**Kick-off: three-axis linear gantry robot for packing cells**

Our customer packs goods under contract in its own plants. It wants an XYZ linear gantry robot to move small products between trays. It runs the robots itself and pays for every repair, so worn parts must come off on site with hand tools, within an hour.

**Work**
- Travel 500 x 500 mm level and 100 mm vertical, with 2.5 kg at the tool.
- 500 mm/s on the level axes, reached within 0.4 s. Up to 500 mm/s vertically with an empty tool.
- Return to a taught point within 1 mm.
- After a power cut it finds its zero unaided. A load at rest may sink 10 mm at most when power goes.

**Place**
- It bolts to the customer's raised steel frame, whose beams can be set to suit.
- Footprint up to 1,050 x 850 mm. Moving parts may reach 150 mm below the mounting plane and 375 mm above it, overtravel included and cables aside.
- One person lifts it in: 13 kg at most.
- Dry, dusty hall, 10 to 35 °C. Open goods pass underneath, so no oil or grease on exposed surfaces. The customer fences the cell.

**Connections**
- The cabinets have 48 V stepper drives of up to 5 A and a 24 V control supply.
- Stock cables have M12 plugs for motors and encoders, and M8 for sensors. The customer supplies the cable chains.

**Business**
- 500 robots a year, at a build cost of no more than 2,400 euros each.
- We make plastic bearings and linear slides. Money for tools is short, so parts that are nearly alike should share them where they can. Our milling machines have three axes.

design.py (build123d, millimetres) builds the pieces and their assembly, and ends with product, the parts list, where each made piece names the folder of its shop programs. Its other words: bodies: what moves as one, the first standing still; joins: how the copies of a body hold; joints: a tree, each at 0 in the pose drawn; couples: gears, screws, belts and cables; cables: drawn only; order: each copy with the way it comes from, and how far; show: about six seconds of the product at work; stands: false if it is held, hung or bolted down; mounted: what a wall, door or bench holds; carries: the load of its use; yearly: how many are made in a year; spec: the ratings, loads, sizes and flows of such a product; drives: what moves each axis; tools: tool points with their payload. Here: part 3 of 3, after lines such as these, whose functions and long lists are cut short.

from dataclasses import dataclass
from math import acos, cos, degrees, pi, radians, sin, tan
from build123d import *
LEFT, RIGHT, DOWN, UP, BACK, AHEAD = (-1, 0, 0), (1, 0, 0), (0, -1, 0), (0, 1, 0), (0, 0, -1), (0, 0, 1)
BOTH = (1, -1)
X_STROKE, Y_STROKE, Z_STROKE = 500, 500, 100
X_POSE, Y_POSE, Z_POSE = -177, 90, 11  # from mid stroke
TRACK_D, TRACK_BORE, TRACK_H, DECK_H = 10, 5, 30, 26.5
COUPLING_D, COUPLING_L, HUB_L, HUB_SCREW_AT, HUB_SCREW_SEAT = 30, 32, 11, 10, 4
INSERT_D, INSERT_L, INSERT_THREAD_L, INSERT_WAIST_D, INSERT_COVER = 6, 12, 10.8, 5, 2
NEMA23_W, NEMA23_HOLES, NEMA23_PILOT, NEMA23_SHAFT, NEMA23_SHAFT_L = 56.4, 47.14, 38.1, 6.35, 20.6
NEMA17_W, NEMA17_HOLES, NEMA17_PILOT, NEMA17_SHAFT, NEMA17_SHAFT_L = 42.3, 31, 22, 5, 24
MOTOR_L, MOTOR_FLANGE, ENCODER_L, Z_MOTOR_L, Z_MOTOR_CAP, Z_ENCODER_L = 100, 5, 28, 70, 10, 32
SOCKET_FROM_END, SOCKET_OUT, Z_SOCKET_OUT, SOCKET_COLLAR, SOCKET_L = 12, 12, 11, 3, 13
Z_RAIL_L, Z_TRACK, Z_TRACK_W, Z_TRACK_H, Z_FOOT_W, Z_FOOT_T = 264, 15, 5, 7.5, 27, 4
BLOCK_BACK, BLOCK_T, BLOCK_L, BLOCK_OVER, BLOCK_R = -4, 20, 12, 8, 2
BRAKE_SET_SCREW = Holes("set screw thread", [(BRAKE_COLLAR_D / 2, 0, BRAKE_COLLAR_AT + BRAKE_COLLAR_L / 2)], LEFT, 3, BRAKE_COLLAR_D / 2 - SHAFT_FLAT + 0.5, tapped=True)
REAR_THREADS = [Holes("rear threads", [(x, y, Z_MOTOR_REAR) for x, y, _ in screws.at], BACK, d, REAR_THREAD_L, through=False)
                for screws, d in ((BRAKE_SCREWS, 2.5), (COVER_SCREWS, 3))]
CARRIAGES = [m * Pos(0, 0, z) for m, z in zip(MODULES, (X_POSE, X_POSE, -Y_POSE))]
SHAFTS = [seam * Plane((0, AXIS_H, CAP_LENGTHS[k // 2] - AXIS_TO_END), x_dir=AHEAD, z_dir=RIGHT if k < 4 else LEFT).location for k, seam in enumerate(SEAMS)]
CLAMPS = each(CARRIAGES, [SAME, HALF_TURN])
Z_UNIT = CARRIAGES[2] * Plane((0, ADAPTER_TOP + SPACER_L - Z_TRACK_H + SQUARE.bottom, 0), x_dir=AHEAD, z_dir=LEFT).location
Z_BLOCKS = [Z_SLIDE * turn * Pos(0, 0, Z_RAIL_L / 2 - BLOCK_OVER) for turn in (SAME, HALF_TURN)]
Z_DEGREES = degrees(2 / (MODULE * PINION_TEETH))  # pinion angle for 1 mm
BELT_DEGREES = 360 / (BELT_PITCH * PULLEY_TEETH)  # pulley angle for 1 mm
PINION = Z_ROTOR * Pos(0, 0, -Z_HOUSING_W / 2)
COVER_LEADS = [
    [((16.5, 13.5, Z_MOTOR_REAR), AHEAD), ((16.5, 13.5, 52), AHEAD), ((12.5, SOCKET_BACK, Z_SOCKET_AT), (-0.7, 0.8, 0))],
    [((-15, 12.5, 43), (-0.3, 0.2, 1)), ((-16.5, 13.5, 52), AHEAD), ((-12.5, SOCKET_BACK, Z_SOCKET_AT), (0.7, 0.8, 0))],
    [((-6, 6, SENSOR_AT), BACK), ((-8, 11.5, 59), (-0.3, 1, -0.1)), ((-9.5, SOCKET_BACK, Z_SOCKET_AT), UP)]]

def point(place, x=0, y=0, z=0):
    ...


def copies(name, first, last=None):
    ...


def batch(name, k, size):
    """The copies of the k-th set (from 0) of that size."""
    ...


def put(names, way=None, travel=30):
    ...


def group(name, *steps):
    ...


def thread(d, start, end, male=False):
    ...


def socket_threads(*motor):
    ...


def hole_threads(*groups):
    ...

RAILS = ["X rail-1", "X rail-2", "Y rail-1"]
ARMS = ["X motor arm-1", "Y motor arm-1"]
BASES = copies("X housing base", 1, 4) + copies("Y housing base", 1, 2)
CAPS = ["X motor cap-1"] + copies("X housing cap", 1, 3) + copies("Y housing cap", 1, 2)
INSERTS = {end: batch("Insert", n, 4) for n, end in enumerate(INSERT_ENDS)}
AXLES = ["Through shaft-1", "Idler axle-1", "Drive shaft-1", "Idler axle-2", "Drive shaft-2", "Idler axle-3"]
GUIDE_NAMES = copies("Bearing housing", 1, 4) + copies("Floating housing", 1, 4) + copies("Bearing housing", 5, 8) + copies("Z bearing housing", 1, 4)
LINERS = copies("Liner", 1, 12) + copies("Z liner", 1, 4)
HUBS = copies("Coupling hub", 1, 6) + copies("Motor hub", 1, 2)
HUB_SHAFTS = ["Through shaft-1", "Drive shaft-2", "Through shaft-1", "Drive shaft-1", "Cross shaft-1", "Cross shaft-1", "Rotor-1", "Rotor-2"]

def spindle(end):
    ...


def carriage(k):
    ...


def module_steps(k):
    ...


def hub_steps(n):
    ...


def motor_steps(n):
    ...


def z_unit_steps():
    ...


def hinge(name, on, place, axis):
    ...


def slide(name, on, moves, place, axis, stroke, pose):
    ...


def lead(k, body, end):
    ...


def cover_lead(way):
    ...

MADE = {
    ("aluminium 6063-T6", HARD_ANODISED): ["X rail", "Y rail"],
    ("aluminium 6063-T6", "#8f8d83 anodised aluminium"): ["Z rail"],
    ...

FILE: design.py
# Metal threads get medium thread locker. The tension screws stay dry: they are set for 200 N in the belt,
# and the lock screw is then tightened against the anchor. The housing screws clamp plastic and take 2 N m.
BRIGHT_FASTENERS = {
    "Tension screw": "ISO4762 M3x35", "Lock screw": "ISO4026 M3x16", "Anchor screw": "ISO7380 M5x8", "Heel screw": "ISO4762 M6x30",
    "Toe screw": "ISO10642 M4x16", "Bridge screw": "ISO4762 M5x12", "Arm screw": "ISO4762 M4x20",
    "Plate screw": "ISO4762 M5x16", "Flange screw": "ISO4762 M4x12", "Spacer screw": "ISO4762 M4x20", "Z long screw": "ISO4762 M3x30",
    "Z cheek screw": "ISO4762 M3x12", "Pinion screw": "ISO4026 M3x4", "Flag screw": "ISO4762 M2x8", "Arm dowel": "ISO2338 4x20", "Plate dowel": "ISO2338 4x16",
    "End pin": "ISO2338 3x20", "Block screw": "ISO4026 M4x6", "Holder screw": "ISO7380 M5x10", "Z switch screw": "ISO4762 M2x6",
    "Brake screw": "ISO4762 M2.5x16", "Brake hub screw": "ISO4026 M3x4", "Encoder screw": "ISO4762 M2x5"}
BLACK_SCREWS = {"Housing screw": "ISO4762 M6x60", "Hub screw": "ISO4762 M3x12", "Z guide screw": "ISO4762 M4x30", "Cover screw": "ISO4762 M3x30"}
STEPPER_23 = "stepper motor NEMA 23, 48 V 4.2 A 2 N m, with 500-line encoder"
STEPPER_17 = "stepper motor NEMA 17, 48 V 1.8 A 0.5 N m, 40 long, with rear shaft and tapped rear flange"
HOLDING_BRAKE = "spring-applied power-off brake 39 x 14, 0.32 N m, bore 5, 24 V to release, 1.4 W held"
HUB_THREAD = [thread(3, (HUB_SCREW_AT, -0.6, HUB_L / 2), (HUB_SCREW_AT, -10, HUB_L / 2))]

product = {
    "name": "XYZ linear gantry robot, 500 x 500 x 100 mm",
    "yearly": 500,
    "pieces": {
        **{name: {"folder": name.lower().replace(" ", "_"), "material": material, "finish": finish} for (material, finish), names in MADE.items() for name in names},
        **{name: {"bought": size, "finish": "stainless steel"} for name, size in BRIGHT_FASTENERS.items()},
        **{name: {"bought": size, "finish": "blackened steel"} for name, size in BLACK_SCREWS.items()},
        "Insert": {"bought": "knurled mould-in insert M4, closed end, 6 x 12", "material": "brass", "finish": "brass", "threads": [thread(4, (0, 0, 0), (0, 0, -INSERT_THREAD_L))]},
        **{name: {"bought": "thread-forming screw for plastics, pan head, 2x7", "material": "stainless steel", "finish": "stainless steel",
                  "threads": [{**thread(2, (0, 0, 0), (0, 0, -7), True), "pitch": -0.9}]} for name in ("Rack screw", "Switch screw")},

        "Clamp pin": {"bought": "slotted spring pin ISO 8752 2x20", "material": "spring steel", "finish": "blackened steel"},
        # All ball bearings are ordered with a seal on each side.
        "Inner ring": {"bought": "BEARING 6800"},
        "Outer ring": {"bought": "BEARING 6800"},
        "Z inner ring": {"bought": "BEARING 685"},
        "Z outer ring": {"bought": "BEARING 685"},
        "Carriage screw": {"bought": "DIN 7984 low-head socket screw M6x16", "material": "stainless steel", "finish": "stainless steel", "threads": [thread(6, (0, 0, 0), (0, 0, -16), True)]},
        "Adapter screw": {"bought": "DIN 7984 low-head socket screw M6x25", "material": "stainless steel", "finish": "stainless steel", "threads": [thread(6, (0, 0, 0), (0, 0, -25), True)]},
        "Slot nut": {"bought": "slot nut M5 for slot 5, with sprung ball", "material": "steel", "finish": "zinc steel", "threads": [thread(5, (0, 0, 0), (0, 0, -3.8))]},
        # The belts are open lengths; their ends lie 40 apart under the carriage.
        "X belt": {"bought": "toothed belt 16 AT5, polyurethane with steel cords, 1410 long", "material": "TPU", "finish": "white plastic", "grams": 76},
        "Y belt": {"bought": "toothed belt 16 AT5, polyurethane with steel cords, 1480 long", "material": "TPU", "finish": "white plastic", "grams": 80},
        # The couplings are of the curved-jaw type, which takes 0.17 of offset.
        "Coupling hub": {"bought": "jaw coupling size 14, clamp hub, bore 10", "material": "aluminium", "finish": "aluminium", "grams": 22, "threads": HUB_THREAD},
        "Motor hub": {"bought": "jaw coupling size 14, clamp hub, bore 6.35", "material": "aluminium", "finish": "aluminium", "grams": 23, "threads": HUB_THREAD},
        "Spider": {"bought": "jaw coupling size 14, spider 98 Shore A", "material": "TPU", "finish": "#d4566a plastic", "grams": 4},
        "Motor": {"bought": STEPPER_23, "finish": "#30353a paint", "grams": 830, "threads": socket_threads(NEMA23_W, MOTOR_L, SOCKET_OUT)},
        "Rotor": {"bought": STEPPER_23, "finish": "steel", "grams": 250},
        "Z motor": {"bought": STEPPER_17, "finish": "#30353a paint", "grams": 295,
                    "threads": hole_threads(*REAR_THREADS) + [
                        thread(3, (i * NEMA17_HOLES / 2, k * NEMA17_HOLES / 2, 0), (i * NEMA17_HOLES / 2, k * NEMA17_HOLES / 2, 5)) for i in BOTH for k in BOTH]},
        "Z rotor": {"bought": STEPPER_17, "finish": "steel", "grams": 65},
        "Z brake": {"bought": HOLDING_BRAKE, "finish": "zinc steel", "grams": 80},
        "Z brake disc": {"bought": HOLDING_BRAKE, "finish": "steel", "grams": 6, "threads": hole_threads(BRAKE_SET_SCREW)},
        "Z encoder": {"bought": "magnetic encoder module, 20 across, 500 lines with index, line driver, 5 V 50 mA", "finish": "green plastic", "grams": 2},
        "Encoder magnet": {"bought": "diametral encoder magnet in a brass cap, bore 5", "material": "brass", "finish": "brass", "grams": 1.5},
        "Z encoder socket": {"bought": "M12 panel connector, 12 pins, 30 V 1.5 A", "finish": "nickel", "inside": "black plastic", "grams": 10, "threads": [thread(12, (0, 0, 0), (0, 0, -6), True)]},
        "Power socket": {"bought": "M12 panel connector, 5 pins, 63 V 5 A", "finish": "nickel", "inside": "black plastic", "grams": 10, "threads": [thread(12, (0, 0, 0), (0, 0, -6), True)]},
        "Encoder socket": {"bought": "M12 panel connector, 8 pins, 30 V 2 A", "finish": "nickel", "inside": "black plastic", "grams": 10, "threads": [thread(12, (0, 0, 0), (0, 0, -6), True)]},
        "Home switch": {"bought": "inductive proximity switch, side sensing 2 mm on all metals, PNP 10-30 V 100 mA, with lead", "finish": "black plastic", "grams": 8},
        "Z home switch": {"bought": "inductive proximity switch, flush type, 6 mm face at its tip, sensing 2 mm, PNP 10-30 V 100 mA, with lead", "finish": "black plastic", "grams": 8},
        "Plug": {"bought": "M8 cable plug, 3 pins, 30 V 3 A", "finish": "black plastic", "grams": 3},
        "Plug sleeve": {"bought": "M8 cable plug, 3 pins, 30 V 3 A", "finish": "nickel", "grams": 3},
        "Lead tag": {"bought": "flag label for cables, 12 x 18", "material": "PET", "finish": "#d5d7da plastic", "grams": 0.2}},
    "bodies": {
        "frame": RAILS[:2],
        "bridge": [*carriage(0), *carriage(1), *copies("Bridge bracket", 1, 2), *copies("Heel screw", 1, 4), *copies("Toe screw", 1, 4),
                   *copies("Bridge screw", 1, 6), *copies("Slot nut", 1, 6), "Slot nut-8", "Y rail-1", "Y belt-1", *BASES[4:], *CAPS[4:],
                   *copies("Housing screw", 9, 12), *copies("Outer ring", 9, 12), *copies("Insert", 5, 12), "Y motor arm-1", *copies("Arm screw", 5, 8),
                   *copies("Arm dowel", 3, 4), "Motor plate-2", *copies("Plate dowel", 3, 4), *copies("Plate screw", 3, 4),
                   "Motor-2", *copies("Flange screw", 5, 8), "Power socket-2", "Encoder socket-2",
                   "Switch holder-2", "Holder screw-2", "Home switch-2", *copies("Switch screw", 3, 4), "Plug-2", "Plug sleeve-2", "Lead tag-2"],
        "cross slide": [*carriage(2), "Z adapter-1", *(c for n in ("Adapter screw", "Spacer screw", "Z spacer", "Z bearing housing", "Z liner", "Z guide screw") for c in copies(n, 1, 4)),
                        "Z housing-1", "Z motor-1", *copies("Z long screw", 1, 2), *copies("Z cheek screw", 1, 2), "Power socket-3", "Z encoder socket-1",
                        "Z brake-1", *copies("Brake screw", 1, 3), "Z motor cover-1", *copies("Cover screw", 1, 2), "Z encoder-1", *copies("Encoder screw", 1, 2),
                        "Z outer ring-1", "Z home switch-1", *copies("Z switch screw", 1, 2), "Plug-3", "Plug sleeve-3"],
        "Z slide": ["Z rail-1", "Rack-1", *copies("Rack screw", 1, 3), "Switch flag-1", *copies("Flag screw", 1, 2),
                    "Z top block-1", "Tool block-1", *copies("End pin", 1, 2), *copies("Block screw", 1, 4)],
        "X drive": [*spindle(0), *spindle(2), "Rotor-1", "Cross shaft-1", "Motor hub-1", "Coupling hub-1", *copies("Coupling hub", 3, 6),
                    "Spider-1", *copies("Spider", 3, 4), "Hub screw-1", *copies("Hub screw", 3, 7)],
        "left idler": spindle(1),
        "right idler": spindle(3),
        "Y drive": [*spindle(4), "Rotor-2", "Motor hub-2", "Coupling hub-2", "Spider-2", "Hub screw-2", "Hub screw-8"],
        "Y idler": spindle(5),
        "Z drive": ["Z rotor-1", "Pinion-1", *copies("Pinion screw", 1, 2), "Z inner ring-1", "Z brake disc-1", "Brake hub screw-1", "Encoder magnet-1"]},
    "joins": [
        *[[f"Pulley-{end + 1}", axle, "press"] for end, axle in enumerate(AXLES)],
        *[[ring, axle, "press"] for end, axle in enumerate(AXLES) for ring in batch("Inner ring", end, 2)],
        *[[name, housing, "snap"] for name, housing in zip(LINERS, GUIDE_NAMES)],
        *[[name, shaft, "clamp"] for name, shaft in zip(HUBS, HUB_SHAFTS)],
        *[[CAPS[end], name, "overmould"] for end, names in INSERTS.items() for name in names],
        *[[pin, f"{name}-{n + 1}", "press"] for n in range(len(CLAMPS)) for pin in batch("Clamp pin", n, 2) for name in ("Belt tensioner", "Belt clamp")],
        *[[pin, arm, "press"] for n, arm in enumerate(ARMS) for pin in batch("Arm dowel", n, 2)],
        *[[pin, f"Motor plate-{n + 1}", "press"] for n in range(len(ARMS)) for pin in batch("Plate dowel", n, 2)],
        ["Encoder magnet-1", "Z rotor-1", "glue"],
        ["Z inner ring-1", "Pinion-1", "press"], ["End pin-1", "Z top block-1", "press"], ["End pin-2", "Tool block-1", "press"]],
    "joints": [
        slide("X", "frame", "bridge", CARRIAGES[0] * Pos(0, TRACK_H, 0), [0, 1, 0], X_STROKE, X_POSE),
        slide("Y", "bridge", "cross slide", CARRIAGES[2] * Pos(0, TRACK_H, 0), [1, 0, 0], Y_STROKE, Y_POSE),
        slide("Z", "cross slide", "Z slide", Z_UNIT * Pos(0, Z_TRACK_H, 0), [0, 0, 1], Z_STROKE, Z_POSE),
        hinge("X drive", "frame", SHAFTS[0], [-1, 0, 0]),
        hinge("left idler", "frame", SHAFTS[1], [-1, 0, 0]),
        hinge("right idler", "frame", SHAFTS[3], [-1, 0, 0]),
        hinge("Y drive", "bridge", SHAFTS[4], [0, 0, 1]),
        hinge("Y idler", "bridge", SHAFTS[5], [0, 0, 1]),
        hinge("Z drive", "cross slide", PINION, [1, 0, 0])],
    "couples": [
        {"follows": "X drive", "drive": "X", "ratio": BELT_DEGREES, "between": ["Pulley-1", "Belt clamp-1"], "belt": "X belt-1"},
        {"follows": "left idler", "drive": "X drive", "between": ["Pulley-2", "Pulley-1"], "belt": "X belt-1"},
        {"follows": "right idler", "drive": "X drive", "between": ["Pulley-4", "Pulley-3"], "belt": "X belt-2"},
        {"follows": "Y drive", "drive": "Y", "ratio": BELT_DEGREES, "between": ["Pulley-5", "Belt clamp-5"], "belt": "Y belt-1"},
        {"follows": "Y idler", "drive": "Y drive", "between": ["Pulley-6", "Pulley-5"], "belt": "Y belt-1"},
        {"follows": "Z drive", "drive": "Z", "ratio": Z_DEGREES, "between": ["Pinion-1", "Rack-1"]}],
    "drives": [
        {"joint": "X", "by": ["Motor-1", "Rotor-1"], "rated": 100, "peak": 179, "speed": 500, "brake": False},
        {"joint": "Y", "by": ["Motor-2", "Rotor-2"], "rated": 100, "peak": 179, "speed": 500, "brake": False},
        {"joint": "Z", "by": ["Z motor-1", "Z rotor-1"], "rated": 50, "peak": 70, "speed": 500, "brake": True}],
    "tools": [{"on": "Tool block-1", "at": point(Z_BLOCKS[1], 0, BLOCK_BACK + BLOCK_T / 2, BLOCK_L), "payload_kg": 2.5}],
    # The robot is sold without controller, cables and cable chains. The cabinet's cables plug into the six M12 sockets and the three M8 plugs,
    #   and run in the user's two chains, which bolt to the rails' slots, the brackets' three free holes and the Z adapter's accessory threads.
    # 48 V from the cabinet's supply, fused at 10 A: three stepper drives. The stop button halts them, then its safety relay cuts this rail.
    #   X drive, 4.2 A: Power socket-1.   Y drive, 4.2 A: Power socket-2.   Z drive, 1.8 A: Power socket-3.
    # 24 V, 1 A brake supply, fused at 2 A: the Z brake, through a contact of the safety relay, the Z drive's brake output, two pins of
    #   Z encoder socket-1 and the two-core lead below. The output gives 24 V, 0.7 A for 0.2 s, then 7 V, 0.2 A, and only while the drive holds the motor.
    #   The stop button, a drive fault, a mains failure or a pulled plug takes that current away, and the brake's springs close it.
    # 5 V, 0.1 A from each drive: the encoders, with A, B and index back through Encoder socket-1, -2 and Z encoder socket-1.
    # Under the Z motor's cover each lead joins its socket's tails by a keyed plug; plugs and slack lie in the wiring room, undrawn
    # 24 V, 0.3 A from the logic supply, fused at 1 A: the X, Y and Z home switches, each by the three-core lead below and
    #   Plug-1, -2 or -3 to its drive's reference input. There are no fans.
    "cables": [lead(0, "frame", -1), lead(1, "bridge", 1), lead(2, "cross slide", 1), *map(cover_lead, COVER_LEADS)],
    "order": [
        *module_steps(0), *motor_steps(0), *hub_steps(2), put("Spider-3", RIGHT),
        group("cross shaft", put("Cross shaft-1"), *hub_steps(4), *hub_steps(5)), put("@cross shaft", RIGHT),
        group("right module", *module_steps(1), *hub_steps(3), put("Spider-4", LEFT)), put("@right module", RIGHT),
        put(copies("Bridge bracket", 1, 2), (0, 0, 1)), put(copies("Heel screw", 1, 4) + copies("Toe screw", 1, 4), (0, 0, 1), 140),
        # The Y housings rest on the brackets' feet. The bridge is run from end to end, which sets the span, and is then tightened.
        group("Y module", *module_steps(2), *motor_steps(1)), put("@Y module", (0, 0, 1), 120), put(copies("Bridge screw", 1, 6), (0, 1, 0)),
        group("Z unit", *z_unit_steps()), put("@Z unit", (0, -1, 0), 60), put(copies("Adapter screw", 1, 4), (0, -1, 0), 80),
        *[put([f"Plug-{n}", f"Plug sleeve-{n}"], RIGHT) for n in (1, 2, 3)], put("Lead tag-1", LEFT), put("Lead tag-2", (0, -1, 0))],
    "show": [
        {"move": {"X": -50, "Y": -320, "Z": 35}, "seconds": 1.2},
        {"move": {"Z": -60}, "seconds": 0.6},
        {"move": {"Z": 35}, "seconds": 0.6},
        {"move": {"X": 400, "Y": 150}, "seconds": 1.6},
        {"move": {"Z": -60}, "seconds": 0.6},
        {"move": {"Z": 35}, "seconds": 0.6},
        {"move": {"X": 0, "Y": 0, "Z": 0}, "seconds": 1.4}],
    "carries": [{"on": ["Tool block-1"], "newtons": 25}],
    "stands": False,
    "mounted": RAILS[:2],  # by eight M5 slot nuts in the bottom slots; they come in the box with their screws, undrawn
    "spec": {"grams": 10500,
             "volts": 48,
             "mates": [["Motor plate-1", "NEMA 23"], ["Motor plate-2", "NEMA 23"], ["Z housing-1", "NEMA 17"]]},
}
